**Hand-over after the visit: shielded RJ45 jack for patch panels**

The customer fits out office data rooms. They want a shielded Cat 6 keystone jack: an RJ45 socket that clips into a panel, with the fixed cable wired to its rear on site. Their fitters work behind crowded racks and lose tools, so wiring, fitting and removal must all be done by hand.

**Volume and price:** 500,000 a year. A middle-range product: cost matters, but a failed link costs them more.

**Plug side**
- Takes RJ45 plugs to IEC 60603-7 (body 11.68 x 6.6 mm, eight contacts at 1.02 mm).
- Holds a latched plug against a 75 N pull; 2,000 matings.

**Panel side**
- Keystone opening 14.7 x 19.3 mm in 1.5 mm sheet, fitted from behind and freed from behind with a finger.
- Openings stand at 20 mm centres, and every one is used.
- At most 45 mm from the port face to the rearmost point.
- Under 20 g.

**Cable side**
- Four-pair cable with a braid, 5.5 to 6.8 mm across.
- Solid copper, AWG 22 to 26 (0.64 to 0.40 mm), up to 1.3 mm over the insulation.
- No more than 50 N from a thumb at any moment of wiring.
- The fitter must be able to see the wires once they are in, and read the colour order on the jack.
- 250 terminations.
- A tug along the cable must not reach the wire joints. The panels have a bar behind them to which cables are dressed.

**Electrical**
- Cat 6 transmission.
- 1.5 A a contact at up to 57 V; under 0.1 ohm a path; 1,000 V AC for a minute.
- The screen must be continuous from the braid to the plug's shell and the panel.

**Surroundings:** dry, indoors. Whatever supports live conductors must be flame class V-0.

# The design

Positions are in mm from the port face rearward, and upward from the lower edge of that face.

**1. What sets the size**

The plug and the panel fix the front. Behind the panel I have just under 20 mm of width, and 45 mm of length in all. The loads are 75 N forward on the plug's latch, 50 N down on the wiring end, and a tug on the cable.

**2. Two rows of four wires**

Wires of 1.3 mm, with a post between each pair, need a pitch of 3.8.
- Eight abreast take 8 x 3.8 = 30.4 mm, which is too wide.
- Eight in one row along the jack put the last wire at 15.4 + 7 x 3.8 = 42 mm. A hinge 6.3 behind it would stand at 48 mm, which is too long.
- Two rows of four, 9.4 apart, fit both limits. The cable's pairs come in along the channel between them.

**3. A circuit board between port and wires**

Stamped leads could run straight from the port to the wires, and would save a board and 16 soldered joints. But the plug couples pair 3-6 to its neighbours, and plain leads leave little room to cancel that. A four-layer board, 1 mm thick, crosses the lines and holds copper capacitors without added components.

**4. Lever caps instead of a straight press**

If each wire resists with F, pressing four straight down takes 4F. A cap hinged at the cable end reaches the nearest wire first. The wires lie 6.3, 10.1, 13.9 and 17.7 from the pivot, and the thumb presses at about 17.7, over the last. Even with all four moving, it needs 48 / 17.7 = 2.7F, so 50 N allows 18 N a wire, less what the catches take. Two caps split the work.

The caps are clear polycarbonate, so the wires stay visible. Until the cable is tied down, each opens by 202 degrees, out of the fitter's way. Catches at the front snap over beads on the block and keep it shut.

**5. Forks that cut the insulation**

Each fork is 0.4 mm tinned phosphor bronze with a 0.32 slot, narrower than the thinnest copper. A 1.3 mm wire ends with its centre 1.85 below the start of the parallel slot. The tines are 7 long and stand free in pockets of the ABS block, so the plastic doesn't carry the contact force. Lips in the block hold each wire while the fitter lays the next.

The thickest copper is a compromise. It spreads each tine by about 0.13 ((0.64 - 0.32) / 2 = 0.16, less what the copper gives), while a simple beam stays elastic to about 0.07. The tines take some set, so a thin wire after a thick one is the hard case. At worst each tine keeps 0.13 - 0.07 = 0.06, which leaves a slot of 0.32 + 2 x 0.06 = 0.44 for copper of 0.40. The tines must be reshaped to spring the full 0.13; the shape has to be worked out, and may cost grip or height.

**6. Spring contacts folded back under the plug**

A straight spring of useful length would lengthen the jack. I fold a bronze spring of 0.45 mm square section back on itself, with a 0.9 bend radius. It is pinched in a nylon carrier, and its tip runs in a comb in the housing.

The target is 1.25 N on the blade. At the bend that gives 1.25 x 6.5 / (0.45³ / 6) = 535 MPa, against a yield of 700. I estimate up to 690 MPa with the worst plug, to which the curve adds some 15% on its inner side. That makes about 790, so the spring must be reshaped to stay below 700. Gold over nickel protects the wiping surface.

Alternate tails stand at 7.5 and 9.3. In one line, 0.7 holes at 1.02 pitch would leave 0.32 between them, too little for solder rings. Staggered, holes in a row are 1.34 apart.

**7. A housing that hooks and clicks into the panel**

A fixed lug on top goes in first; then the jack rocks until a sprung latch below clicks. Two sprung latches would need two fingers to free.

The latch must move 0.95 to pass the opening and has about 1.4 before it meets the stiff keel above. Its strain is 1.5 x 1.1 x 0.95 / 9.5² = 1.7%, which suits nylon. A finger pad stands 1.5 behind the panel's rear face.

The plug's latch bears on two shoulders, each 2.1 long and 1.4 high. Counting only their side roots, 75 / (2 x 2.1 x 1.4) = 13 MPa, against some 23 in shear for moist nylon.

**8. Folded brass for the screen**

A zinc casting is stiff and has few seams. But the shields and cover have about 2,600 mm² of surface, and at 0.8 mm that is 14 g of zinc, which takes the jack to the 20 g limit. Brass of 0.25 mm weighs 5.5 g and also makes the springs and snaps.

- The front shield wraps the nose and sends two fingers into the port, each sprung 0.3 by the plug's shell.
- The base shield wraps the rear and ends in a tab. A bought nylon tie clamps the braid there, so a straight pull goes into the shield and not into the forks.
- The cover closes the rear. Its roof is 0.1 above the shut caps, so they cannot lift. Embosses in its sides snap into seats in the label.

**Making, at 500,000 a year**

- Housing and carrier: injection-moulded PA6 V0. The housing's mould opens along the plug's axis without slides, so its shut-off faces lean 3 degrees.
- Block: injection-moulded ABS V0. Pockets are cored from above and funnels from below.
- Caps: injection-moulded clear PC V0, with side cores for the hinge eyes.
- Shields and cover: half-hard C260 brass from progressive dies, then nickel. One thickness, inside bend radius equal to it.
- Forks and contacts: stamped and formed phosphor bronze, then tin or gold.
- Board: etched, drilled and plated FR-4.
- Label: PET film, printed in colour and die-cut.
- Bought: cable tie, 2.5 x 80 mm, rated 80 N.

**Assembly**

1. Press eight forks into the board and wave-solder them.
2. Press eight contacts into the carrier. Pass the board under their springs and down over their tails; laser-solder these.
3. Add the block from above and heat-stake its two pegs under the carrier.
4. Slide this insert into the housing from the rear.
5. Push on the base shield until its lances catch and its hook lies over the block.
6. Lift the front shield over the lug and lower it. Press its ears shut and fold its flap under.
7. Press the caps, shut, straight down onto their hinge stubs.
8. Stick on the label, sink its two seats and thread the tie.
9. Test continuity and withstand voltage. Pack the cover beside the jack.

**Check against the brief**

- Panel opening: met; the nose is 14.5 wide, and the latch is set for 19.3. Lug and cheeks leave 9.3 - 7.4 = 1.9 for the 1.5 sheet.
- 20 mm centres: met; 17.3 over the cover, about 17.8 with its sides held spread once it is on, and 18.3 while they snap over the base.
- Length under 45 mm: met with the caps shut; 38.3 mm to the end of the tab, and about 39 over the tie's head.
- Mass under 20 g: met, about 12 g.
- Plug fit: met by the 11.9 x 6.8 port and 1.02 pitch.
- 75 N on the plug: the latch shoulders have margin; the path through lances and cheeks to the panel is to be tested.
- 2,000 matings: to be tested. A simple beam puts the earth fingers at about 480 MPa, above half-hard brass's yield of some 360. The narrow strip at their root also gives, but they may take a set. Up to the crest they must grow from 5.1 to at least 5.1 x √(480 / 360) = 5.9. The contact springs must be reshaped too, as section 6 shows.
- Cable of 5.5 to 6.8 mm: to be tested at 6.8. The cover's notch is 8.4 wide and leaves 7.7 above the tab, but the tie, 0.85 thick, then takes up nearly all the room under the cover's slope.
- Wire range: copper of 0.64 passes the lips' gap of 0.7, but insulation of 1.3 must squeeze through; that and joint quality at both ends are to be tested.
- 50 N thumb force: to be tested; it depends on 18 N a wire, less the catches' share.
- 250 terminations: missed by the sum in section 5 for thin wire after thick. With the new tines, to be tested, above all thin wire after thick.
- Wires visible: met with the cover off; with it on, a 2.4 hole in its side shows each wire.
- Colour order readable: to be tested. Blank film would miss it, so the label's sides are printed with two rows of colour fields, each 3.4 x 1, one field of each row under every wire. The upper row is for T568A and the lower for T568B, and each field shows the colour that goes to that fork's pin. A printed A or B marks each row, in the 3.6 free between the label's front edge and the first field. The rows lie above and below the cover's seats, where 1.35 and 2.65 are free. The model still shows the film blank; the print is to be drawn.
- Cable tug: missed as it stands, because the tab is too weak; to be tested once it is stiffened. Across its face the tab starts to bend at about 7 N, so the cable must be dressed to the bar. A straight pull runs 3.5 above the tab's middle and can bend it, where its openings leave 5.4 of width, from (360 x 5.4 x 0.25² / 6) / 3.5 = 6 N. The tab must be stiffened, say by turned edges.
- Cat 6: missed as it stands. I estimate up to 4 dB short on three figures until the board's capacitors are trimmed on an analyser.
- 1.5 A, 0.1 ohm and 1,000 V: to be tested.
- Continuous screen: met in layout; resistance to be tested.
- V-0 around live conductors: not shown yet. The grades chosen are V-0, but only from a listed thickness; each listing must reach down to the thinnest wall, such as the block's 0.4 lips.
- Removal by finger: met in travel; force to be tested.
- Wiring by hand: missed in part. The wires are pressed in by thumb, but stripping the cable and trimming the wire ends and the tie's tail still take a cutter. May the fitters carry one for these three jobs?
- Cost: not costed; parts, tooling and assembly are to be priced before release.

The model that follows still has the old tines. Please don't release it until they are replaced, the contact springs reshaped, the earth fingers lengthened, the tab stiffened and the board trimmed for Cat 6. I also need your answer on the cutter before release, as a no would reopen the design.

design.py (build123d, millimetres) builds the pieces and their assembly, and ends with product, the parts list, where each made piece names the folder of its shop programs. Its other words: bodies: what moves as one, the first standing still; joins: how the copies of a body hold; joints: a tree, each at 0 in the pose drawn; holds_by: the pair that keeps a setting, or hand, or load; flexible: thin and springy; stops: copies that meet at the end of a range; followers: pushed along until they touch; order: each copy with the way it comes from, and how far; show: about six seconds of the product at work; set: formed after fitting; beside: lies by the product; bends: pressed aside as the other moves; part_of: the larger machine; in_place: wound, tied or threaded where it sits; limbs: a latch, tab or flap that bends as part of its piece; yearly: how many are made in a year; spec: the ratings, loads, sizes and flows of such a product; tools: tool points with their payload. Part 1 of 2:

FILE: design.py
"""Shielded tool-free RJ45 keystone jack. The port faces +y, the cable comes from -y.

The jack's pieces are measured from the middle of the lower edge of the keystone face.
"""
from math import cos, radians, sin, tan

from build123d import *


DRAFT, SHUT_OFF, PLAY = 0.5, 3, 0.05  # edges along which the mould's halves shut on each other lean by SHUT_OFF
LEAN = tan(radians(SHUT_OFF))
SHEET, BEND_R, RELIEF, CORNER_R = 0.25, 0.25, 0.4, 0.5
MID, SKIN = SHEET / 2, SHEET + 0.03

# Keystone nose, for a panel opening of 14.7 x 19.3
FACE_W, FACE_H, NOSE_END = 14.5, 16, -8.9
LUG_W, LUG_H, LUG_L, LUG_Y, LUG_R = 9.8, 1.7, 2.6, -7.4, 0.25
LATCH_W, LATCH_TIP, LATCH_HEEL, BARB_H, RAMP_H = 11, -5.2, -17.4, 0.7, 1
PANEL_H, LATCH_PRELOAD, LATCH_SWING = 19.3, 0.25, 8.5
LATCH_Z = FACE_H - PANEL_H - LATCH_PRELOAD
LATCH_ROOT, LATCH_TOP, KEEL_END, KEEL_Z = -16.9, (-2.1, -2.2), -20.4, (-1.05, -0.8)
PAD_W, PAD_Y, PAD_Z = 5, (-10.4, -11.9), -5.3
COLLAR_END, CHEEK_END, CHEEK_Z = -11.1, -13.3, 8.8
NOTCH_W, NOTCH_Y, WINDOW_Z = 6.5, -9.9, (12.8, 14.4)

# RJ45 jack to IEC 60603-7
PORT_W, PORT_H, PORT_Z, PORT_STOP, PLUG_W = 11.9, 6.8, 5, -8.5, 11.68
WIDE_SLOT, WIDE_Z, NARROW_SLOT, NARROW_Z, CATCH_Y = 6.3, 13.3, 4.06, 14.7, -2.4
PITCH = 1.02
CONTACT_X = [(pin - 4.5) * PITCH for pin in range(1, 9)]
FRONT_WALL, COMB_END, COMB_SLOT, COMB_FOOT, COMB_TOP = -1.3, -9.9, 0.6, 5.35, 10.2
FINGER_W, FINGER_ROOM, FINGER_CREST, FINGER_END, FINGER_GIVE = 1.8, 12.6, -5.2, -5.9, 0.3
FINGER_ROOT_X, FINGER_Z = PORT_W / 2 + MID, PORT_Z + PORT_H / 2

# Spring contacts of square section, 1.25 N on a blade crimped to 6.02 and 1 N on the lowest; carrier and board
CONTACT_T, CONTACT_R, CONTACT_SLOPE, CONTACT_RAMP, CONTACT_PRELOAD = 0.45, 0.9, 14, 25, 2.5
CONTACT_NOSE, CONTACT_KNEE, CONTACT_TIP, CONTACT_HELD = -1.65, -5.5, -10.1, -5.5
SHORT_TAIL, LONG_TAIL, TAIL_TOP, TAIL_HOLE = -7.5, -9.3, 4.5, 0.7
TAIL_Y = [SHORT_TAIL, LONG_TAIL] * 4
FLOOR_Z, GROOVE_Z, BOARD_Z, BOARD_T = 1.25, 1.9, 3.2, 1
BOARD_TOP = BOARD_Z + BOARD_T
BOARD_W, BOARD_NOSE_W, BOARD_FRONT, BOARD_END = 11.8, 9.4, -6.45, -29.7
CARRIER_W, CARRIER_PLAY, FOOT_W, WELL_Z = 14, 0.1, 1.1, 2.3
PEG_D, PEG_Y, PEG_HOLE = 2, (-22.8, -27.6), 2.2
STUD_L, HEAD_D, HEAD_H = 3, 3.7, 0.8

# IDC block
BLOCK_W, BLOCK_FRONT, BLOCK_END = 15.1, -13.4, -30.8
CHANNEL_Z, SHOULDER_Z, STEP_H = 6.6, 9, 0.4
ROW_X, POST_W, POST_Z, POST_END = 4.7, 3.7, 13.7, -29.3
WIRE_PITCH, WIRE_SLOT, WIRE_GRIP, WIRE_LIP, WIRE_Z, WIRE_D = 3.8, 1.5, 0.7, 0.4, 9.4, 1.3
WIRE_Y = [-26.8 + n * WIRE_PITCH for n in range(4)]
STEP_Y = (WIRE_Y[1] - WIRE_PITCH / 2, WIRE_Y[2] + WIRE_PITCH / 2)
PIVOT_Y, PIVOT_Z, HINGE_W, HINGE_R, STUB_D, STUB_L = -33.1, 11.9, 2.1, 1.9, 1.8, 0.75
NIB_END, NIB_Z, BEAD_H, BEAD_L, BEAD_SLOPE = -11.8, 12.2, 0.45, 0.8, 35
GATE_TAB_W, GATE_TAB_H = 3, 1.6

# IDC contacts, for wire of AWG 22 to 26
FORK_W, FORK_T, FORK_SLOT, FORK_TOP, FORK_ROOT, FORK_R = 2.6, 0.4, 0.32, 12.8, 5.8, 0.15
FORK_TIP_W, FORK_MOUTH, FORK_TAIL_W, FORK_TAIL_L, FORK_HOLE = 2.1, 1.3, 0.8, 1.6, 0.85
POCKET_T, POCKET_W = FORK_T + 0.18, FORK_W + 0.2
FORK_AT = [(x, y) for x in (-ROW_X, ROW_X) for y in WIRE_Y]

# Lever caps
CAP_W, CAP_WALL, CAP_TOP, CAP_FRONT, CAP_BACK = 6.1, 1.05, 15.9, -13.4, -30.2
EYE_R, CAP_PLAY, CAP_SWING = 2, 0.12, 202
PUSHER_W, PUSHER_T, PUSHER_GAP, PUSH_Z, WIRE_NOTCH, NOTCH_RAKE = 2.65, 1.05, 0.56, WIRE_Z + WIRE_D, 1.4, 25
LIP_L, LIP_OUT, LIP_Y = 6, 1.2, -16.7
CHEEK_GAP, ROOF_Z = HINGE_W / 2 + CAP_PLAY, CAP_TOP - CAP_WALL
TOE_END, TOE_Z, CATCH_SWING = -12.3, 10, 4
BEAD_Z = TOE_Z + BEAD_H * tan(radians(BEAD_SLOPE))
ROOF_FRONT = CAP_FRONT - (ROOF_Z - TOE_Z) * LEAN

# Front shield
NECK_W, NECK_NOTCH_W, NECK_NOTCH_Y, WAIST_W, PLATE_Z = 7, 11.6, -0.65, 13.2, (1, 15.3)
LUG_WINDOW = (LUG_W + 0.4, LUG_Y - 0.2, LUG_Y + LUG_L + 0.2)
EAR_Z, DIMPLE_Z, DIMPLE_D, DIMPLE_H = 12.8, 14.3, 0.4, 0.35
FLAP_END, OVER_LUG = -5, LUG_H + SKIN + PLAY

# Base shield and label; the uprights' preload is in degrees
BASE_W, BASE_H, BASE_FRONT, BASE_END = 15.8, 6, -9.3, -31.2
JOGGLE_Z, UPRIGHT_TOP, UPRIGHT_HOLE, UPRIGHT_PRELOAD = (11.9, 12.5), 15.3, 1, 6
EAR_Y = (BASE_FRONT + COLLAR_END) / 2
TAB_W, TAB_END, TAB_R, TAB_DROOP = 11.8, -38.3, 0.6, 4
TIE_X, TIE_SLOT_Y, TIE_SLOT = 4.3, -35.6, (1.7, 4.2)  # round a cable the tie lies at the slots' rear ends, behind the caps' eyes
HOOK_W, HOOK_BACK, HOOK_END, HOOK_GAP_W, HOOK_GAP_Y = 2.2, -32.2, -30.2, 3, (-31.75, -35.1)
LATCH_NOTCH = (LATCH_W + 0.6, KEEL_END - 0.3)
LANCE_W, LANCE_L, LANCE_Y, LANCE_Z, LANCE_RISE = 2.4, 2.5, -11.1, 2.8, 13
SEAM_Y, SEAM_GAP, SEAM_FOOT, KEY_Z, KEY_NECK, KEY_HEAD = -29.8, 0.1, 0.8, 3.2, (1.2, 1.3), (1, 2.4)
LABEL_T, LABEL_R, LABEL_FRONT, LABEL_Z = 0.1, 0.5, -10.1, (0.1, 5.8)

# Rear cover, from the middle of its lower front edge
COVER_W, COVER_H, COVER_L = 17.3, 16.8, 28
SLOPE_Y, SLOPE_Z, SKIRT_END, SKIRT_Z, RAKE = -21.2, 14, -21.8, 5.9, (-5.2, 1)
SPINE_W, SIDE_BEND_END, CABLE_W, CABLE_Z = 16.2, -20.8, 8.4, 13.6
LOCK_W, LOCK_TOP, LOCK_AT, LOCK_WINDOW = 3.5, 10.5, (6.7, 7.9), (1.3, 2)
SIGHT_D, SIGHT_Z = 2.4, (9.9, 10.7, 11.1, 10.2)
SIGHT_Y = [-17.4 + n * WIRE_PITCH for n in range(4)]
GRIP_AT, GRIP_TOP, GRIP_H, GRIP_PRELOAD = (-11.8, 4.4), (2.4, 0.7), 0.9, 0.25
RIB_Y, RIB_W, RIB_H = (-9.3, -20.8), 3.6, 1
DETENT_Y, DETENT_Z, DETENT_W, DETENT_IN, DETENT_TAPER = -21.3, 2.3, 1.6, 1, 0.4
COVER_BESIDE = (35.2, 4.5, 0)

# The cover on the jack, y and z: its roof lies on the front shield, and its back wall presses the earth tab down by 0.18
COVER_SEAT = (-10.2, FACE_H + SHEET - COVER_H)
# The seats lie lower than the grips, whose upper flanks therefore keep the sides spread and draw the cover down
SEAT_AT, SEAT_H = (COVER_SEAT[0] + GRIP_AT[0], COVER_SEAT[1] + GRIP_AT[1] - GRIP_PRELOAD), 0.5

# Cable tie
TIE_W, TIE_T, TIE_HEAD, TIE_TIP, TIE_Y, TIE_TURN = 2.5, 0.85, (4.2, 4.5, 3), -36.4, -35.4, (6, 0, -3)

LIFT = -PAD_Z
BOTH = (-1, 1)


def rearward(y):
    return Plane((0, y, 0), (1, 0, 0), (0, -1, 0))


def forward(y):
    return Plane((0, y, 0), (-1, 0, 0), (0, 1, 0))


def band(width, low, high):
    """A rectangle, centred across the sketch, from low to high."""
    with Locations((0, (low + high) / 2)):
        Rectangle(width, abs(high - low))


def symmetric(half):
    return [*half, *[(-x, y) for x, y in reversed(half)]]


def formed(points, t=SHEET, r=BEND_R):
    """The section of a bent strip, from the corners of its middle line."""
    with BuildSketch() as section:
        with BuildLine():
            if len(points) > 2:
                FilletPolyline(*points, radius=r + t / 2)
            else:
                Line(*points)
        trace(line_width=t)
    return section.sketch


def channel(width, lip, back):
    """The middle line of a U of sheet."""
    return symmetric([(MID - width / 2, lip), (MID - width / 2, back)])


def emboss(face, length, width, r, height, t=SHEET):
    """Raises a flat top with 45 degree walls out of the sheet's face."""
    for plane, mode in ((face, Mode.ADD), (face.offset(-t), Mode.SUBTRACT)):
        with BuildSketch(plane) as root:
            if length == width:
                Circle(r + height)
            elif width == 2 * r:
                SlotOverall(length + 2 * height, width + 2 * height)
            else:
                RectangleRounded(length + 2 * height, width + 2 * height, r + height)
        extrude(root.sketch, amount=height, taper=45, mode=mode)


def port_outline(grow=0):
    with BuildSketch() as port:
        band(PORT_W + 2 * grow, PORT_Z - grow, PORT_Z + PORT_H + grow)
        band(WIDE_SLOT + 2 * grow, PORT_Z, WIDE_Z + grow)
        band(NARROW_SLOT + 2 * grow, PORT_Z, NARROW_Z + grow)
    return port.sketch


BEAM_Z, COIL_R = GROOVE_Z + CONTACT_T / 2, CONTACT_R + CONTACT_T / 2
CONTACT_APEX = CONTACT_NOSE - COIL_R + COIL_R / tan(radians(CONTACT_SLOPE / 2))
KNEE_Z = BEAM_Z + (CONTACT_APEX - CONTACT_KNEE) * tan(radians(CONTACT_SLOPE))


def contact_height(y):
    return KNEE_Z + (CONTACT_KNEE - y) * tan(radians(CONTACT_RAMP))


def port_wedge():
    """The room of the port's core, between the two leaning faces on which the rear cores shut."""
    floor = [(y, PORT_Z - 0.02 + (FRONT_WALL - y) * LEAN) for y in (0, COMB_END)]
    ceiling = [(y, PORT_Z + PORT_H + (y - PORT_STOP) * LEAN) for y in (PORT_STOP, CATCH_Y)]
    with BuildPart() as wedge:
        with BuildSketch(Plane.YZ):
            Polygon(*floor, (COMB_END, COMB_TOP - 1), (PORT_STOP, COMB_TOP - 1), *ceiling, (CATCH_Y, FACE_H), (0, FACE_H), align=None)
        extrude(amount=FACE_W, both=True)
    return wedge.part


def side_cores(tip, root, x, z, width, height):
    """Two blades from the front. Their inner faces, at x on the tip, have draft, and the others lean."""
    with BuildPart() as blades:
        for y in (tip, root):
            inward, grow = (y - tip) * tan(radians(DRAFT)), (y - tip) * LEAN
            with BuildSketch(rearward(y)), Locations((x - inward, z)):
                Rectangle(inward + width + grow, height + 2 * grow, align=(Align.MIN, Align.CENTER))
        loft(ruled=True)
        mirror(about=Plane.YZ)
    return blades.part


def front_cores():
    """What is hollowed out of the housing from the front."""
    with BuildPart() as cores:
        # plug cavity and latch slots; a low ridge carries the wide slot on to the stop
        with BuildSketch(rearward(0)):
            band(PORT_W + 0.08, PORT_Z - 0.04, PORT_Z + PORT_H + 0.04)
        extrude(amount=-PORT_STOP, taper=DRAFT)
        with BuildSketch(rearward(0)):
            add(port_outline())
        extrude(amount=-CATCH_Y)
        with BuildSketch(rearward(CATCH_Y)):
            band(WIDE_SLOT, PORT_Z, WIDE_Z)
        extrude(amount=CATCH_Y - PORT_STOP, taper=DRAFT)
        # room for the earth fingers, also while the shield is lifted over the lug
        with BuildSketch(rearward(0)):
            band(FINGER_ROOM, FINGER_Z - FINGER_W / 2 - 0.3, FINGER_Z + FINGER_W / 2 + OVER_LUG + 0.3)
        extrude(amount=0.5 - FINGER_END, taper=DRAFT)
        # comb with lead-ins; the contacts' tips press on the ends of its slots
        with BuildSketch(rearward(PORT_STOP)), Locations(*[(x, 0) for x in CONTACT_X]):
            Polygon(*symmetric([(COMB_SLOT / 2 + 0.1, COMB_FOOT), (COMB_SLOT / 2, COMB_FOOT + 0.4),
                                (COMB_SLOT / 2, contact_height(COMB_END) + CONTACT_T / 2)]), align=None)
        extrude(amount=PORT_STOP - COMB_END)
        add(port_wedge(), mode=Mode.INTERSECT)
        # seats for the base shield's lances
        add(side_cores(LANCE_Y - LANCE_L / 2 - PLAY, BASE_FRONT, BLOCK_W / 2 - 0.52, LANCE_Z, 1.1, LANCE_W + 0.6))
        # the gap over the panel latch flares at its edges
        add(side_cores(LATCH_ROOT, LATCH_TIP, LATCH_W / 2 - 0.12, (LATCH_TOP[0] + KEEL_Z[0]) / 2, 1.5, KEEL_Z[0] - LATCH_TOP[0]))
        # gap in the panel latch's barb, up to its finger pad
        with BuildSketch(rearward(0)):
            band(PAD_W + 1.4, PAD_Z - 1, LATCH_Z + 0.7)
        extrude(amount=-PAD_Y[0], taper=SHUT_OFF)
    return cores.part


def rear_cores():
    """The carrier's channel, the room for the plug's latch, the side windows and the room behind the comb."""
    with BuildPart() as cores:
        for width, bottom, top, end in (
                (PORT_W, FLOOR_Z, COMB_FOOT + 0.1, FRONT_WALL),
                (WIDE_SLOT, COMB_TOP, NARROW_Z, CATCH_Y),
                (PORT_W, *WINDOW_Z, CATCH_Y),
                (PORT_W, PORT_Z - 1, COMB_TOP - 1, COMB_END)):
            grow = (end - KEEL_END) * tan(radians(DRAFT))
            with BuildSketch(forward(KEEL_END)):
                band(width + 2 * grow, bottom - grow, top + grow)
            extrude(amount=end - KEEL_END, taper=DRAFT)
        add(port_wedge(), mode=Mode.SUBTRACT)
    return cores.part


LATCH_GAP = [(LATCH_TIP, LATCH_TOP[1]), (LATCH_ROOT, LATCH_TOP[0]), (LATCH_ROOT, KEEL_Z[0]), (LUG_Y, KEEL_Z[1])]


def make_housing():
    high = FACE_H - SKIN
    with BuildPart() as housing:
        # sprung panel latch, whose ramp meets the panel's edge as the jack rocks in; the keel above it stops its travel
        with BuildSketch(Plane.YZ) as latch:
            Polygon((KEEL_END, FLOOR_Z), (KEEL_END, -SKIN), (LATCH_HEEL, LATCH_Z + 0.4), (LUG_Y, LATCH_Z), (LUG_Y, LATCH_Z - BARB_H),
                    (LUG_Y + 0.3, LATCH_Z - BARB_H), (LATCH_TIP, LATCH_Z + RAMP_H), *LATCH_GAP, (LUG_Y, FLOOR_Z), align=None)
            fillet(latch.vertices().filter_by_position(Axis.X, LATCH_HEEL, LATCH_ROOT), 0.45)
        extrude(amount=LATCH_W / 2, both=True)
        # finger pad, which frees the latch from behind the panel
        with BuildSketch(Plane.YZ) as pad:
            Polygon((PAD_Y[0], LATCH_TOP[1] - 0.5), (PAD_Y[1] - 0.8, LATCH_TOP[1] - 0.5), (PAD_Y[1], PAD_Z), (PAD_Y[0], PAD_Z + 0.02), align=None)
        extrude(amount=PAD_W / 2, both=True)
        with BuildSketch(Plane.XY.offset(-LIFT - 1)):
            Polygon(*symmetric([(LATCH_W / 2 - 0.15, KEEL_END - 1), (LATCH_W / 2, LUG_Y), (LATCH_W / 2, 0)]), align=None)
        extrude(amount=FACE_H, mode=Mode.INTERSECT)
        # nose, collar (the anvil on which the ears are pressed shut), and the cheeks that bear on the panel
        for plane, width, top, length, taper in (
                (forward(LUG_Y), FACE_W - 2 * SKIN, high, -LUG_Y - SKIN, DRAFT),
                (rearward(LUG_Y), FACE_W - 2 * SKIN, high, LUG_Y - BASE_FRONT, 0),
                (rearward(BASE_FRONT), BASE_W - 4 * SHEET, high, BASE_FRONT - COLLAR_END, 0),
                (rearward(BASE_FRONT), BLOCK_W, JOGGLE_Z[0], BASE_FRONT - COLLAR_END, DRAFT),
                (rearward(BASE_FRONT), BLOCK_W, CHEEK_Z, BASE_FRONT - CHEEK_END, DRAFT)):
            with BuildSketch(plane), Locations((0, (SKIN + top) / 2)):
                RectangleRounded(width, top - SKIN, BEND_R)
            extrude(amount=length, taper=taper)
        # fixed panel lug
        with BuildSketch(Plane.YZ) as lug:
            Polygon((LUG_Y, high - 0.2), (LUG_Y + LUG_L, high - 0.2), (LUG_Y + LUG_L, FACE_H),
                    (LUG_Y + 0.6, FACE_H + LUG_H), (LUG_Y, FACE_H + LUG_H), align=None)
            fillet(lug.vertices().group_by(Axis.Y)[-1], LUG_R)
        extrude(amount=LUG_W / 2, both=True)
        add(front_cores(), mode=Mode.SUBTRACT)
        add(rear_cores(), mode=Mode.SUBTRACT)
        with BuildSketch(rearward(NOTCH_Y)):
            band(NOTCH_W, WINDOW_Z[0], FACE_H)
        extrude(amount=NOTCH_Y - COLLAR_END, mode=Mode.SUBTRACT)
    return housing.part


def contact_line(tail_y):
    """Tail, beam, nose, a low slope that stays under the plug's body, and from the knee a ramp that rises to its blade."""
    return [(tail_y, TAIL_TOP), (tail_y, BEAM_Z), (CONTACT_APEX, BEAM_Z), (CONTACT_KNEE, KNEE_Z),
            (CONTACT_TIP, contact_height(CONTACT_TIP))]


def contact(tail_y):
    with BuildPart() as spring:
        with BuildSketch(Plane.YZ):
            add(formed(contact_line(tail_y), CONTACT_T, CONTACT_R))
        extrude(amount=CONTACT_T / 2, both=True)
    return spring.part


def make_short_contact():
    return contact(SHORT_TAIL)


def make_long_contact():
    return contact(LONG_TAIL)


def board_outline():
    with BuildSketch() as outline:
        band(BOARD_NOSE_W, BOARD_FRONT, BOARD_END)
        band(BOARD_W, BLOCK_FRONT - 0.4, BOARD_END)
        fillet(outline.vertices(), CORNER_R)
    return outline.sketch


def make_board():
    with BuildPart() as board:
        with BuildSketch():
            add(board_outline())
            for d, places in ((TAIL_HOLE, zip(CONTACT_X, TAIL_Y)), (FORK_HOLE, FORK_AT), (PEG_HOLE, [(0, y) for y in PEG_Y])):
                with Locations(*places):
                    Circle(d / 2, mode=Mode.SUBTRACT)
        extrude(amount=BOARD_T)
    return board.part

def make_carrier():
    with BuildPart() as carrier:
        # deck, with a rim round the board and two rails that the plug slides on; behind the plug the comb holds them down
        for front, top in ((FRONT_WALL, PORT_Z), (PORT_STOP, COMB_FOOT)):
            with BuildSketch(Plane.XY.offset(FLOOR_Z)):
                band(PORT_W - 2 * CARRIER_PLAY, front - CARRIER_PLAY, BLOCK_FRONT)
            extrude(amount=top - PLAY - FLOOR_Z, taper=DRAFT)
        with BuildSketch(Plane.XY.offset(FLOOR_Z)):
            band(CARRIER_W, BLOCK_FRONT + PLAY, BLOCK_END)
        extrude(amount=BOARD_TOP - FLOOR_Z)
        with BuildSketch(Plane.XY.offset(BOARD_Z)):
            band(BOARD_NOSE_W + 0.2, 0, BLOCK_FRONT)
            band(BOARD_W + 0.2, BLOCK_FRONT + PLAY, BOARD_END - 0.1)
        extrude(amount=PORT_Z, mode=Mode.SUBTRACT)
        # grooves: their rear ends pinch the contacts and set pitch, height and place for soldering; in front these flex freely
        tight, free = CONTACT_T / 2 - 0.02, CONTACT_T / 2 + PLAY
        for x, y in zip(CONTACT_X, TAIL_Y):
            with BuildSketch(forward(y - free)), Locations((-x, 0)):
                Polygon(*symmetric([(tight, GROOVE_Z), (tight, GROOVE_Z + CONTACT_T), (free, BOARD_Z)]), align=None)
            extrude(amount=CONTACT_HELD - y + free, mode=Mode.SUBTRACT)
        with BuildSketch(Plane.XY.offset(GROOVE_Z)), Locations(*[(x, 0) for x in CONTACT_X]):
            band(2 * free, 0, CONTACT_HELD)
        extrude(amount=BOARD_Z - GROOVE_Z, mode=Mode.SUBTRACT)
        # wells for the solder joints, holes for the block's pegs
        with BuildSketch(Plane.XY.offset(BOARD_Z)):
            band(8 * PITCH + 0.2, SHORT_TAIL + 0.6, LONG_TAIL - 0.6)
        extrude(amount=-0.4, mode=Mode.SUBTRACT)
        with Locations(*[(x, y, BOARD_Z) for x, y in FORK_AT]):
            Hole(1.1, BOARD_Z - WELL_Z)
        with Locations(*[(0, y, BOARD_Z) for y in PEG_Y]):
            Hole(PEG_HOLE / 2)
        # feet that stand on the base shield
        with BuildSketch(Plane.XY.offset(SHEET)), Locations(*[(s * (CARRIER_W - FOOT_W) / 2, 0) for s in BOTH]):
            band(FOOT_W, BLOCK_FRONT - 0.5, BLOCK_END + 0.5)
        extrude(amount=FLOOR_Z - SHEET)
    return carrier.part


TINE = FORK_TOP - BOARD_TOP
FORK_HALF = [(FORK_TAIL_W / 2, -FORK_TAIL_L), (FORK_TAIL_W / 2, 0), (FORK_W / 2, 0), (FORK_W / 2, FORK_ROOT + 0.6 - BOARD_TOP),
             (FORK_TIP_W / 2, TINE), (FORK_MOUTH / 2, TINE), (FORK_SLOT / 2, TINE - 0.9), (FORK_SLOT / 2, FORK_ROOT - BOARD_TOP)]


def make_fork():
    """The IDC contact; its shoulders stand on z = 0, its tail's corners bite in the board's hole. Thick wire spreads each tine by 0.13, but it springs only 0.07."""
    with BuildPart() as fork:
        with BuildSketch(Plane.YZ) as blade:
            Polygon(*symmetric(FORK_HALF), align=None)
            fillet(blade.vertices().filter_by_position(Axis.Y, -0.1, FORK_TOP), FORK_R)
        extrude(amount=FORK_T / 2, both=True)
    return fork.part


def fork_funnels():
    """They take in the solder joints and lead the forks up to the wire slots."""
    with BuildPart() as funnels:
        for z, size in ((BOARD_TOP, (1.8, POCKET_W + 0.15)), (WIRE_Z, (POCKET_T, POCKET_W))):
            with BuildSketch(Plane.XY.offset(z)):
                Rectangle(*size)
        funnel = loft(ruled=True, mode=Mode.PRIVATE)
        with Locations(*FORK_AT):
            add(funnel)
    return funnels.part


def make_block(staked=True):
    foot = Plane.XY.offset(BOARD_TOP)
    post = POST_W / 2
    with BuildPart() as block:
        # one row of posts; lips at both faces hold each wire from the moment it is laid in, and the cap's pusher runs between them
        with BuildSketch(foot), Locations((ROW_X, 0)):
            band(POST_W + 0.1, BLOCK_FRONT, POST_END)
        extrude(amount=POST_Z - BOARD_TOP)
        draft(block.faces().filter_by(Axis.Z, reverse=True), foot, DRAFT)
        chamfer(block.edges().group_by(Axis.Z)[-1].filter_by(Axis.Y), 0.3)
        with BuildSketch(Plane.YZ), Locations(*[(y, 0) for y in WIRE_Y]):
            Polygon(*symmetric([(WIRE_GRIP / 2, WIRE_Z), (WIRE_GRIP / 2 + 0.04, POST_Z - 0.7), (WIRE_SLOT / 2, POST_Z - 0.2),
                                (WIRE_SLOT / 2 + 0.4, POST_Z)]), align=None)
        extrude(amount=BLOCK_W, mode=Mode.SUBTRACT)
        with BuildSketch(Plane.XY.offset(POST_Z).reverse()), Locations(*[(ROW_X, -y) for y in WIRE_Y]):
            Rectangle(POST_W - 2 * WIRE_LIP + 0.05, WIRE_SLOT + 0.05)
        extrude(amount=POST_Z - WIRE_Z, taper=DRAFT, mode=Mode.SUBTRACT)
        # pockets in which the forks' tines spread freely
        grow = 2 * (POST_Z - WIRE_Z) * tan(radians(DRAFT))
        with BuildSketch(Plane.XY.offset(POST_Z).reverse()), Locations(*[(ROW_X, -y) for y in WIRE_Y]):
            Rectangle(POCKET_T + grow, POCKET_W + grow)
        extrude(amount=POST_Z - WIRE_Z, taper=DRAFT, mode=Mode.SUBTRACT)
        # floor of the wire channel, with a lead-in for the base shield's hook, and the shoulder that the cap shuts on
        with BuildSketch(foot):
            band(BLOCK_W, BLOCK_FRONT, BLOCK_END)
        extrude(amount=SHOULDER_Z - BOARD_TOP, taper=DRAFT)
        with BuildSketch(Plane.XY.offset(SHOULDER_Z)):
            band(BLOCK_W - 0.1, *STEP_Y)
        extrude(amount=STEP_H)
        with BuildSketch(Plane.XY.offset(SHOULDER_Z + STEP_H).reverse()):
            band(2 * ROW_X - POST_W - 0.04, 0, 1 - BLOCK_END)
            band(2 * ROW_X - HINGE_W - 0.1, -POST_END, 1 - BLOCK_END)
        extrude(amount=SHOULDER_Z + STEP_H - CHANNEL_Z, taper=SHUT_OFF, mode=Mode.SUBTRACT)
        chamfer(block.edges().filter_by_position(Axis.Z, CHANNEL_Z - PLAY, CHANNEL_Z + PLAY).sort_by(Axis.Y)[0], 0.2)
        # hinge lug and its two stubs: bevelled above, where the cheeks ride on, and whole below, where they bear
        with BuildSketch(Plane.YZ.offset(ROW_X)):
            with BuildLine():
                eye = CenterArc((PIVOT_Y, PIVOT_Z), HINGE_R, 90, 180)
                Polyline(eye @ 1, (BLOCK_END, SHOULDER_Z), (POST_END + 0.1, SHOULDER_Z), (POST_END + 0.1, POST_Z), eye @ 0)
            make_face()
        extrude(amount=HINGE_W / 2, both=True)
        with BuildPart():
            with Locations(Plane.YZ.offset(ROW_X)), Locations((PIVOT_Y, PIVOT_Z)):
                Cylinder(STUB_D / 2, HINGE_W + 2 * STUB_L)
            with BuildSketch(rearward(PIVOT_Y)), Locations((ROW_X, PIVOT_Z)):
                Polygon(*symmetric([(HINGE_W, -STUB_D), (HINGE_W, 0), (HINGE_W / 2 + STUB_L, 0), (CHEEK_GAP, STUB_D / 2 + 0.02)]), align=None)
            extrude(amount=STUB_D, both=True, mode=Mode.INTERSECT)
        # nib with the two beads that hold the cap shut
        with BuildSketch(Plane.YZ.offset(ROW_X)) as nib:
            Polygon((BLOCK_FRONT - 0.2, SHOULDER_Z), (NIB_END, SHOULDER_Z), (NIB_END, NIB_Z), (BLOCK_FRONT - 0.2, NIB_Z), align=None)
            fillet(nib.vertices().group_by(Axis.X)[-1], CORNER_R)
        extrude(amount=POST_W / 2, both=True)
        with BuildSketch(rearward(TOE_END - 0.1)), Locations((ROW_X, 0)):
            Polygon(*symmetric([(post, TOE_Z - 0.08), (post + BEAD_H, BEAD_Z - 0.08), (post + BEAD_H, BEAD_Z + 0.1), (post, NIB_Z)]), align=None)
        extrude(amount=BEAD_L)
        split(bisect_by=Plane.YZ)
        mirror(about=Plane.YZ)
        add(fork_funnels(), mode=Mode.SUBTRACT)
        # tab for the gate, whose vestige stands in the free room behind the comb
        with BuildSketch(foot):
            band(GATE_TAB_W, NIB_END, BLOCK_FRONT - 0.2)
        extrude(amount=GATE_TAB_H, taper=DRAFT)
        # pegs that pass the board and are heat-staked under the carrier
        with BuildSketch(Plane.XY.offset(BOARD_TOP).reverse()), Locations(*[(0, -y) for y in PEG_Y]):
            Circle(PEG_D / 2)
        extrude(amount=BOARD_TOP - FLOOR_Z + (0 if staked else STUD_L), taper=DRAFT)
        if staked:
            with Locations(*[(0, y, FLOOR_Z - HEAD_H / 2) for y in PEG_Y]):
                Cylinder(HEAD_D / 2, HEAD_H)
        fillet(block.edges().group_by(Axis.Z)[0], 0.3)
    return block.part


CATCH_BACK = WIRE_Y[-1] + WIRE_NOTCH / 2


def cap_blank():
    """The hood, and behind it the narrower pair of cheeks."""
    cheek = CHEEK_GAP + CAP_WALL + PLAY
    back = PIVOT_Y - EYE_R - 1
    with BuildPart() as blank:
        with BuildSketch(rearward(TOE_END)) as hood:
            with Locations((0, SHOULDER_Z)):
                Trapezoid(CAP_W + 0.05, CAP_TOP - SHOULDER_Z, 90 - DRAFT, align=(Align.CENTER, Align.MIN))
            fillet(hood.vertices().group_by(Axis.Y)[-1], CORNER_R)
        extrude(amount=TOE_END - back)
        with BuildSketch(Plane.XY.offset(SHOULDER_Z - 1)):
            Polygon(*symmetric([(cheek, back), (cheek, CAP_BACK - 1.1), (CAP_W, CAP_BACK + 3), (CAP_W, 0)]), align=None)
        extrude(amount=CAP_TOP, taper=DRAFT, mode=Mode.INTERSECT)
    return blank.part


def cap_side():
    """The side view: eye, step over the shoulder, toe, leaning front, sloping back."""
    below, step = SHOULDER_Z - 0.4, SHOULDER_Z + STEP_H + 0.1
    with BuildSketch() as side:
        with BuildLine():
            eye = CenterArc((PIVOT_Y, PIVOT_Z), EYE_R, 130, 140)
            Polyline(eye @ 1, (CAP_BACK, PIVOT_Z - EYE_R), (POST_END + 0.5, below), (STEP_Y[0] - 0.6, below),
                     (STEP_Y[0] - 0.1, step), (STEP_Y[1] + 0.1, step), (STEP_Y[1] + 0.6, below), (0, below),
                     (0, TOE_Z), (CAP_FRONT, TOE_Z), (ROOF_FRONT, ROOF_Z),
                     (ROOF_FRONT, CAP_TOP + 0.4), (CAP_BACK + 0.7, CAP_TOP + 0.4), eye @ 0)
        make_face()
    return side.sketch


def wire_notches(places, top, r, rake=SHUT_OFF):
    height = top - SHOULDER_Z
    foot = WIRE_NOTCH + height * (tan(radians(rake)) - LEAN)
    with BuildSketch() as notches:
        with Locations(*[(y + WIRE_NOTCH / 2, SHOULDER_Z) for y in places]):
            Trapezoid(foot, height, 90 - rake, 90 - SHUT_OFF, align=(Align.MAX, Align.MIN))
        fillet(notches.vertices().group_by(Axis.Y)[-1], r)
    return notches.sketch


def cap_cores():
    """What is hollowed out of the right cap from below."""
    foot = Plane.XY.offset(SHOULDER_Z)
    with BuildPart() as cores:
        # room for the posts
        with BuildSketch(foot):
            band(POST_W + 2 * CAP_PLAY + 0.06, CAP_BACK, 0)
        extrude(amount=ROOF_Z - SHOULDER_Z, taper=DRAFT)
        # the inner skirt ends on the wires, the outer one is notched for them, with raked rear flanks that swing past them
        with BuildSketch(foot), Locations((-CAP_W / 2, 0)):
            band(CAP_W, BLOCK_END, WIRE_Y[-1])
        extrude(amount=PUSH_Z - SHOULDER_Z, taper=SHUT_OFF)
        with BuildSketch(Plane.YZ):
            add(wire_notches(WIRE_Y[:-1], PUSH_Z - PLAY, 0.6, NOTCH_RAKE))
        extrude(amount=CAP_W)
        # the last notch runs up to the roof, and frees the end of each skirt as a catch
        with BuildSketch(Plane.YZ):
            add(wire_notches(WIRE_Y[-1:], ROOF_Z, 0.4))
        extrude(amount=CAP_W, both=True)
    return cores.part


def make_right_cap():
    """About the middle of its row; the outer skirt lies toward +x."""
    with BuildPart() as cap:
        add(cap_blank())
        with BuildSketch(Plane.YZ.offset(-CAP_W)):
            add(cap_side())
        extrude(amount=2 * CAP_W, mode=Mode.INTERSECT)
        add(cap_cores(), mode=Mode.SUBTRACT)
        # room for the hinge lug, open through the roof so that the cheeks spring over the stubs; eyes
        with BuildSketch(Plane.YZ):
            Polygon((POST_END, SHOULDER_Z), (POST_END, CAP_TOP), (PIVOT_Y - EYE_R, CAP_TOP), (PIVOT_Y - EYE_R, SHOULDER_Z), align=None)
        extrude(amount=CHEEK_GAP, both=True, mode=Mode.SUBTRACT)
        fillet(cap.edges(Select.LAST).filter_by(Axis.Z).filter_by_position(Axis.Y, POST_END - PLAY, POST_END + PLAY), CORNER_R)
        with BuildSketch(Plane.YZ), Locations((PIVOT_Y, PIVOT_Z)):
            Circle(STUB_D / 2 + CAP_PLAY)
        extrude(amount=CAP_W, both=True, mode=Mode.SUBTRACT)
        # a slit pusher presses each wire in, on both sides of its fork
        with BuildSketch(Plane.XY.offset(ROOF_Z).reverse()), Locations(*[(0, -y) for y in WIRE_Y]):
            Rectangle(PUSHER_W + 0.07, PUSHER_T + 0.07)
        extrude(amount=ROOF_Z - PUSH_Z, taper=DRAFT)
        with BuildSketch(Plane.XY.offset(PUSH_Z)):
            band(PUSHER_GAP + 0.04, POST_END, 0)
        extrude(amount=FORK_TOP + 0.3 - PUSH_Z, taper=DRAFT, mode=Mode.SUBTRACT)
        # finger lip
        with BuildSketch(Plane.XY.offset(ROOF_Z)), Locations((CORNER_R - CAP_W / 2, LIP_Y)):
            Ellipse(LIP_OUT + CORNER_R, LIP_L / 2)
        extrude(amount=CAP_WALL)
    return cap.part


def make_left_cap():
    return mirror(make_right_cap(), Plane.YZ)


NECK_LINE = [(-1, FACE_H - MID), (-MID, FACE_H - MID), (-MID, PLATE_Z[1])]
FLAP_LINE = [(-MID, PLATE_Z[0]), (-MID, MID), (FLAP_END, MID)]
FINGER_X = PLUG_W / 2 - FINGER_GIVE + MID
FINGER_LINE = [(FACE_W / 2, -MID), (FINGER_ROOT_X, -MID), (FINGER_X, FINGER_CREST), (FINGER_X + 0.1, FINGER_END)]
FINGER_RELIEF_X = FINGER_ROOT_X + BEND_R + MID + 0.05


def ear_line(splay):
    x, z, length = BASE_W / 2 - MID, FACE_H - MID, FACE_H - MID - EAR_Z
    return [(0, z), (x, z), (x + length * sin(radians(splay)), z - length * cos(radians(splay)))]


def make_front_shield(splay=0, flap_line=FLAP_LINE):
    """It is lifted over the lug; then its ears are pressed shut and its flap is folded under."""
    top = Plane.XY.offset(FACE_H - SHEET)
    with BuildPart() as shield:
        # ears, whose dimples sit in the base shield's uprights
        with BuildSketch(rearward(BASE_FRONT)):
            add(formed(ear_line(splay)))
        extrude(amount=BASE_FRONT - COLLAR_END)
        ear = Location((BASE_W / 2 - MID, EAR_Y, FACE_H - MID), (0, -splay, 0))
        emboss(Plane(ear * Location((-MID, 0, DIMPLE_Z - FACE_H + MID), (0, -90, 0))), DIMPLE_D, DIMPLE_D, DIMPLE_D / 2, DIMPLE_H)
        mirror(about=Plane.YZ)
        # top and sides
        with BuildSketch(rearward(-SKIN)):
            add(formed(channel(FACE_W, 0, FACE_H - MID)))
        extrude(amount=-NOSE_END - SKIN)
        with BuildSketch(top):
            band(WAIST_W, NOSE_END, BASE_FRONT)
        extrude(amount=SHEET)
        with BuildSketch(top):
            band(*LUG_WINDOW)
            band(NOTCH_W, NOTCH_Y, COLLAR_END)
            band(NECK_NOTCH_W, 0, NECK_NOTCH_Y)
        extrude(amount=SHEET, mode=Mode.SUBTRACT)
        # face and bottom flap, hung from the top by a neck
        with BuildSketch(Plane.YZ):
            add(formed(NECK_LINE))
        extrude(amount=NECK_W / 2, both=True)
        with BuildSketch(Plane.YZ):
            add(formed(flap_line))
        extrude(amount=FACE_W / 2 - SKIN, both=True)
        with BuildSketch(rearward(0)):
            band(FACE_W, *PLATE_Z)
        extrude(amount=SHEET)
        with BuildSketch(rearward(0)):
            add(port_outline(PLAY))
            band(2 * FINGER_RELIEF_X, FINGER_Z - FINGER_W / 2 - RELIEF, FINGER_Z + FINGER_W / 2 + RELIEF)
        extrude(amount=SHEET, mode=Mode.SUBTRACT)
        # earth fingers, which press on the plug's shell with a crest
        with BuildSketch(Plane.XY.offset(FINGER_Z)):
            add(formed(FINGER_LINE))
            mirror(about=Plane.YZ)
        extrude(amount=FINGER_W / 2, both=True)
    return shield.part


WALL_X, WALL_Y = BASE_W / 2 - MID, BASE_END + MID
BACK_W = BASE_W - 1.2
UPRIGHT_LINE = [(0, MID), (WALL_X, MID), (WALL_X, JOGGLE_Z[0]), (WALL_X - SHEET, JOGGLE_Z[1]), (WALL_X - SHEET, UPRIGHT_TOP)]
BACK_LINE = [(SEAM_Y + 1, MID), (WALL_Y, MID)]
CORNER_LINE = [(0, WALL_Y), (WALL_X, WALL_Y), (WALL_X, SEAM_Y - SEAM_GAP)]
TAB_ROOT, HOOK_HEEL, TAB_TIP = ((y, BASE_H - MID - (WALL_Y - y) * tan(radians(TAB_DROOP))) for y in (WALL_Y, HOOK_BACK, TAB_END))
TAB_LINE = [*BACK_LINE, TAB_ROOT, TAB_TIP]
HOOK_LINE = [*BACK_LINE, TAB_ROOT, HOOK_HEEL, (HOOK_BACK, CHANNEL_Z + MID), (HOOK_END, CHANNEL_Z + MID)]
TAB_ROOT_Z = BASE_H - SHEET - BEND_R - 0.2
SEAT = [size + 2 * SEAT_H + PLAY for size in GRIP_TOP]


def key_outline(grow):
    """The T that locks a corner into its side wall, as y and z."""
    root, tip = SEAM_Y - SEAM_GAP + grow, SEAM_Y + KEY_NECK[0] + KEY_HEAD[0] + grow
    shoulder, neck, head = SEAM_Y + KEY_NECK[0] - grow, KEY_NECK[1] / 2 + grow, KEY_HEAD[1] / 2 + grow
    return [(y, KEY_Z + z) for z, y in symmetric([(-neck, root), (-neck, shoulder), (-head, shoulder), (-head, tip)])]


def make_base_shield():
    with BuildPart() as shield:
        # half of the trough, with the upright that tucks under an ear
        with BuildSketch(rearward(BASE_FRONT)):
            add(formed([*UPRIGHT_LINE[:2], (WALL_X, BASE_H)]))
        extrude(amount=BASE_FRONT - SEAM_Y)
        with BuildSketch(rearward(BASE_FRONT)):
            add(formed(UPRIGHT_LINE))
        extrude(amount=BASE_FRONT - COLLAR_END)
        # openings for the ear's dimple, the lance, the cover's grip and the corner's key
        with BuildSketch(Plane.YZ):
            with Locations((EAR_Y, DIMPLE_Z)):
                Circle(UPRIGHT_HOLE / 2)
            with Locations((LANCE_Y, LANCE_Z)):
                Rectangle(LANCE_L, LANCE_W)
            with Locations(SEAT_AT):
                SlotOverall(*SEAT)
            Polygon(*key_outline(SEAM_GAP), align=None)
        extrude(amount=BASE_W, mode=Mode.SUBTRACT)
        # lance that catches in the housing
        with Locations(Location((WALL_X, LANCE_Y + LANCE_L / 2, LANCE_Z), (0, 0, -LANCE_RISE))):
            Box(SHEET, LANCE_L, LANCE_W, align=(Align.CENTER, Align.MAX, Align.CENTER))
        # corner, keyed into the side wall against the cable's pull
        with BuildSketch(Plane.XY.offset(SEAM_FOOT)):
            add(formed(CORNER_LINE))
        extrude(amount=BASE_H - SEAM_FOOT)
        with BuildSketch(Plane.YZ.offset(WALL_X)):
            Polygon(*key_outline(0), align=None)
        extrude(amount=MID, both=True)
        mirror(about=Plane.YZ)
        with BuildSketch():
            band(*LATCH_NOTCH, 0)
        extrude(amount=SHEET, mode=Mode.SUBTRACT)
        # back wall, which keeps the insert in the housing, and earth tab
        with BuildSketch(Plane.YZ):
            add(formed([*BACK_LINE, (WALL_Y, BASE_H)]))
        extrude(amount=BACK_W / 2, both=True)
        with BuildSketch(forward(BASE_END)):
            band(TAB_W + 2 * RELIEF, TAB_ROOT_Z, BASE_H)
        extrude(amount=SHEET, mode=Mode.SUBTRACT)
        with BuildSketch(Plane.YZ):
            add(formed(TAB_LINE))
        extrude(amount=TAB_W / 2, both=True)
        fillet(shield.faces().sort_by(Axis.Y)[0].edges().sort_by(SortBy.LENGTH)[:2], TAB_R)
        with BuildSketch(Location((0, *TAB_ROOT), (TAB_DROOP, 0, 0))):
            band(HOOK_GAP_W, *[y - WALL_Y for y in HOOK_GAP_Y])
            with Locations(*[(s * TIE_X, TIE_SLOT_Y - WALL_Y) for s in BOTH]):
                RectangleRounded(*TIE_SLOT, BEND_R)
        extrude(amount=SHEET, both=True, mode=Mode.SUBTRACT)
        # hook that slides over the block and holds it down; the die curls it out of the tab, 1.1 behind the wall
        with BuildSketch(Plane.YZ):
            add(formed(HOOK_LINE))
        extrude(amount=HOOK_W / 2, both=True)
    return shield.part


LABEL_X, LABEL_Y = (BASE_W + LABEL_T) / 2, BASE_END - LABEL_T / 2
LABEL_LINE = symmetric([(-LABEL_X, LABEL_FRONT), (-LABEL_X, LABEL_Y)])

def make_label(sunk=True):
    with BuildPart() as label:
        with BuildSketch(Plane.XY.offset(LABEL_Z[0])):
            add(formed(LABEL_LINE, LABEL_T, LABEL_R))
        extrude(amount=LABEL_Z[1] - LABEL_Z[0])
        fillet(label.edges().filter_by(Axis.X).group_by(Axis.Y)[-1], CORNER_R)
        with BuildSketch(rearward(BASE_END)):
            band(TAB_W + RELIEF, TAB_ROOT_Z, BASE_H)
        extrude(amount=LABEL_T, mode=Mode.SUBTRACT)
        # seats for the cover's grips: once it is stuck on, a warm punch sinks the film into the base shield's windows
        for s in BOTH if sunk else ():
            emboss(Plane((s * BASE_W / 2, *SEAT_AT), (0, 1, 0), (-s, 0, 0)), *GRIP_TOP, GRIP_TOP[1] / 2, SEAT_H, LABEL_T)
    return label.part


BACK_Y, SIDE_X = SHEET - COVER_L, COVER_W / 2 - MID  # outer face of the back wall; middle of a side
SIDE_TOP, SIDE_BACK = COVER_H - SHEET - BEND_R, BACK_Y + BEND_R + 0.1
SPINE_LINE = [(0, COVER_H - MID), (SLOPE_Y, COVER_H - MID), (BACK_Y + MID, SLOPE_Z - MID), (BACK_Y + MID, SKIRT_Z)]
SIDE_OUTLINE = [(0, SIDE_TOP), (SLOPE_Y - 0.8, SIDE_TOP), (SIDE_BACK, SLOPE_Z), (SIDE_BACK, SKIRT_Z),
                (SKIRT_END, SKIRT_Z), (SKIRT_END, 0), (RAKE[0], 0), (0, RAKE[1])]
LOCK_LINE = [(SIDE_X, SIDE_BACK), (SIDE_X, BACK_Y - MID), (COVER_W / 2 - LOCK_W, BACK_Y - MID)]
DETENT_ROOT = DETENT_Y + 0.5
DETENT_LINE = [(SIDE_X, DETENT_ROOT), (SIDE_X, DETENT_Y), (COVER_W / 2 - DETENT_IN, DETENT_Y)]
LOCK_BOSS = [size - 2 * SHEET - 2 * PLAY for size in LOCK_WINDOW]
RIB_FLOOR = (RIB_Y[0] - RIB_Y[1] - 2 * RIB_H, RIB_W - 2 * RIB_H)


def make_cover():
    with BuildPart() as cover:
        with BuildSketch(Plane.XY.offset(DETENT_Z)):
            add(formed(DETENT_LINE))
        extrude(amount=DETENT_W / 2, both=True)
        chamfer(cover.edges().filter_by(Axis.Y).group_by(Axis.X)[0], DETENT_TAPER)
        # one side, with its sight holes, grip and corner lock
        with BuildSketch(Plane.YZ.offset(SIDE_X)) as side:
            Polygon(*SIDE_OUTLINE, align=None)
            fillet(side.vertices().filter_by_position(Axis.Y, 0, RAKE[1]), CORNER_R)
            with Locations(*zip(SIGHT_Y, SIGHT_Z)):
                Circle(SIGHT_D / 2, mode=Mode.SUBTRACT)
            with Locations((SKIRT_END, DETENT_Z)):
                Rectangle(2 * (DETENT_ROOT - SKIRT_END), DETENT_W + 2 * SHEET, mode=Mode.SUBTRACT)
        extrude(amount=MID, both=True)
        emboss(Plane((SIDE_X - MID, *GRIP_AT), (0, 1, 0), (-1, 0, 0)), *GRIP_TOP, GRIP_TOP[1] / 2, GRIP_H)
        with BuildSketch(Plane.XY.offset(SKIRT_Z)):
            add(formed(LOCK_LINE))
        extrude(amount=LOCK_TOP - SKIRT_Z)
        fillet(cover.edges().filter_by(Axis.Y).group_by(Axis.X)[0], CORNER_R)
        with BuildSketch(rearward(BACK_Y)), Locations(LOCK_AT):
            RectangleRounded(*LOCK_WINDOW, BEND_R)
        extrude(amount=SHEET, mode=Mode.SUBTRACT)
        mirror(about=Plane.YZ)
        # top, slope, and back wall with the cable notch and the bosses of the locks
        with BuildSketch(rearward(0)):
            add(formed(channel(COVER_W, SIDE_TOP - 1, COVER_H - MID)))
        extrude(amount=-SIDE_BEND_END)
        with BuildSketch(Plane.YZ):
            add(formed(SPINE_LINE))
        extrude(amount=SPINE_W / 2, both=True)
        with BuildSketch(forward(BACK_Y)), Locations((0, SKIRT_Z)):
            SlotOverall(2 * (CABLE_Z - SKIRT_Z), CABLE_W, rotation=90)
        extrude(amount=SHEET, mode=Mode.SUBTRACT)
        for s in BOTH:
            emboss(Plane((s * LOCK_AT[0], BACK_Y, LOCK_AT[1]), (1, 0, 0), (0, -1, 0)), *LOCK_BOSS, MID, SHEET)
        emboss(Plane((0, sum(RIB_Y) / 2, COVER_H - SHEET), (0, 1, 0), (0, 0, -1)), *RIB_FLOOR, RIB_FLOOR[1] / 2, RIB_H)
    return cover.part


def make_tie():
    with BuildPart() as tie:
        with BuildSketch(Plane.XZ):
            with BuildLine():
                arch = RadiusArc((-TIE_X, 0), (TIE_X, 0), 5.5)
                Spline((TIE_TIP - 0.1, -10.6), (-22.2, -8.9), (-10.4, -4.2), arch @ 0, tangents=[(1, 0), arch % 0])
                Spline(arch @ 1, (10.2, -3.1), (24.9, -6), (34.6, -8.6), tangents=[arch % 1, (1, -0.3)])
            trace(line_width=TIE_T)
        extrude(amount=TIE_W / 2, both=True)
        with BuildSketch(Plane.XY.offset(-15)) as plan:  # tapered tip
            Polygon((TIE_TIP, -0.9), (-15, -TIE_W / 2), (40, -TIE_W / 2), (40, TIE_W / 2), (-15, TIE_W / 2), (TIE_TIP, 0.9), align=None)
            fillet(plan.vertices().group_by(Axis.X)[0], 0.8)
        extrude(amount=20, mode=Mode.INTERSECT)
        with BuildPart(Location((36.2, 0, -8.6), (0, 17, 0))) as head:
            Box(*TIE_HEAD)
            fillet(head.edges(), 0.35)
            Box(TIE_T + 0.3, TIE_W + 0.2, TIE_HEAD[2], mode=Mode.SUBTRACT)
    return tie.part


if __name__ == "__main__":
    jack = Location((0, 0, LIFT))
    fork, short, long = make_fork(), make_short_contact(), make_long_contact()
    assembly = Compound(children=[
        jack * make_housing(),  # Housing-1
        jack * make_front_shield(),  # Front shield-1
        jack * make_base_shield(),  # Base shield-1
        jack * make_carrier(),  # Carrier-1
        jack * Location((0, 0, BOARD_Z)) * make_board(),  # Board-1
        *[jack * Location((x, 0, 0)) * short for x in CONTACT_X[0::2]],  # Short contact
        *[jack * Location((x, 0, 0)) * long for x in CONTACT_X[1::2]],  # Long contact
        *[jack * Location((x, y, BOARD_TOP)) * fork for x, y in FORK_AT],  # IDC contact
        jack * make_block(),  # IDC block-1
        jack * Location((ROW_X, 0, 0)) * make_right_cap(),  # Right cap-1
        jack * Location((-ROW_X, 0, 0)) * make_left_cap(),  # Left cap-1
        jack * make_label(),  # Label-1
        jack * Location((0, TIE_Y, BASE_H - 0.4), TIE_TURN) * make_tie(),  # Cable tie-1
        Location(COVER_BESIDE) * make_cover(),  # Rear cover-1
    ])

SPRINGS = [f"{kind} contact-{n}" for kind in ("Short", "Long") for n in range(1, 5)]
FORKS = [f"IDC contact-{n}" for n in range(1, 9)]
CAPS = [(1, "right cap", "Right cap-1"), (-1, "left cap", "Left cap-1")]
CAP_COPIES = [copy for _, _, copy in CAPS]
CATCHES = [(f"{body} {skirt} catch", body, copy, s * ROW_X, s * way) for s, body, copy in CAPS for skirt, way in (("inner", -1), ("outer", 1))]

product = {
    "name": "Shielded Cat 6 RJ45 keystone jack",  # Cat 6 only once the board's capacitors are trimmed by measurement
    "yearly": 500000,
    "pieces": {
        "Housing": {"folder": "housing", "material": "PA6 V0", "finish": "white plastic"},
        # the brass is half-hard, and the bronze CuSn8 of spring temper (yield 700)
        "Front shield": {"folder": "front_shield", "material": "brass C260", "finish": "nickel", "set": True},
        "Base shield": {"folder": "base_shield", "material": "brass C260", "finish": "nickel"},
        "Carrier": {"folder": "carrier", "material": "PA6 V0", "finish": "white plastic"},
        "Board": {"folder": "board", "material": "FR4", "finish": "green plastic"},
        "Short contact": {"folder": "short_contact", "material": "phosphor bronze", "finish": "gold", "flexible": True},
        "Long contact": {"folder": "long_contact", "material": "phosphor bronze", "finish": "gold", "flexible": True},
        "IDC contact": {"folder": "fork", "material": "phosphor bronze", "finish": "tin"},
        "IDC block": {"folder": "block", "material": "ABS V0", "finish": "#f1eee0 plastic", "set": True},
        "Right cap": {"folder": "right_cap", "material": "PC V0", "finish": "clear"},
        "Left cap": {"folder": "left_cap", "material": "PC V0", "finish": "clear"},
        "Label": {"folder": "label", "material": "PET", "finish": "white plastic", "flexible": True, "set": True},
        "Cable tie": {"bought": "cable tie 2.5 x 80, nylon, 80 N", "material": "pa66", "finish": "#f2f2f0 plastic",
                      "grams": 0.25, "flexible": True},
        "Rear cover": {"folder": "cover", "material": "brass C260", "finish": "nickel"},
    },
    "bodies": {"jack": ["Housing-1"], **{body: [copy] for _, body, copy in CAPS}},
    "joins": [
        *[[copy, "Board-1", "solder"] for copy in SPRINGS + FORKS],
        ["IDC block-1", "Carrier-1", "stake"],
        ["Base shield-1", "Housing-1", "snap"],
        ["Front shield-1", "Base shield-1", "crimp"],  # ears pressed shut on the sprung uprights, a dimple in each
        *[[copy, "IDC block-1", "snap"] for copy in CAP_COPIES],
        ["Label-1", "Base shield-1", "glue"],
    ],
    "joints": [{"name": body, "type": "hinge", "on": "jack", "moves": body, "at": [s * ROW_X, PIVOT_Y, PIVOT_Z + LIFT],
                "axis": [1, 0, 0], "range": [0, CAP_SWING], "holds_by": [copy, "IDC block-1"]} for s, body, copy in CAPS],
    "stops": [{"joint": body, "at": angle, "between": [copy, stop]}
              for _, body, copy in CAPS for angle, stop in ((0, "IDC block-1"), (CAP_SWING, "Base shield-1"))],
    "limbs": [
        {"name": "panel latch", "of": "Housing-1", "box": [[-LATCH_W, LATCH_ROOT + 0.5, -LIFT - 1], [LATCH_W, 0, KEEL_Z[0] - 0.5]],
         "at": [0, LATCH_ROOT + 0.5, LATCH_TOP[0] - 0.5 + LIFT], "axis": [1, 0, 0], "range": [0, LATCH_SWING]},
        *[{"name": name, "of": copy,
           "box": [[min(s * POST_W / 2, s * CAP_W), WIRE_Y[-1], 0], [max(s * POST_W / 2, s * CAP_W), 0, ROOF_Z - 0.1]],
           "at": [row + s * (CAP_W - CAP_WALL) / 2, (CATCH_BACK + CAP_FRONT) / 2, ROOF_Z - 0.1 + LIFT],
           "axis": [0, -s, 0], "range": [0, CATCH_SWING]} for name, _, copy, row, s in CATCHES],
    ],
    # a bead's ramps push each catch aside as its cap is lifted or shut
    "followers": [{"joint": name, "between": [copy, "IDC block-1"], "toward": -1} for name, _, copy, *_ in CATCHES],
    "bends": [["Cable tie-1", copy] for copy in CAP_COPIES],
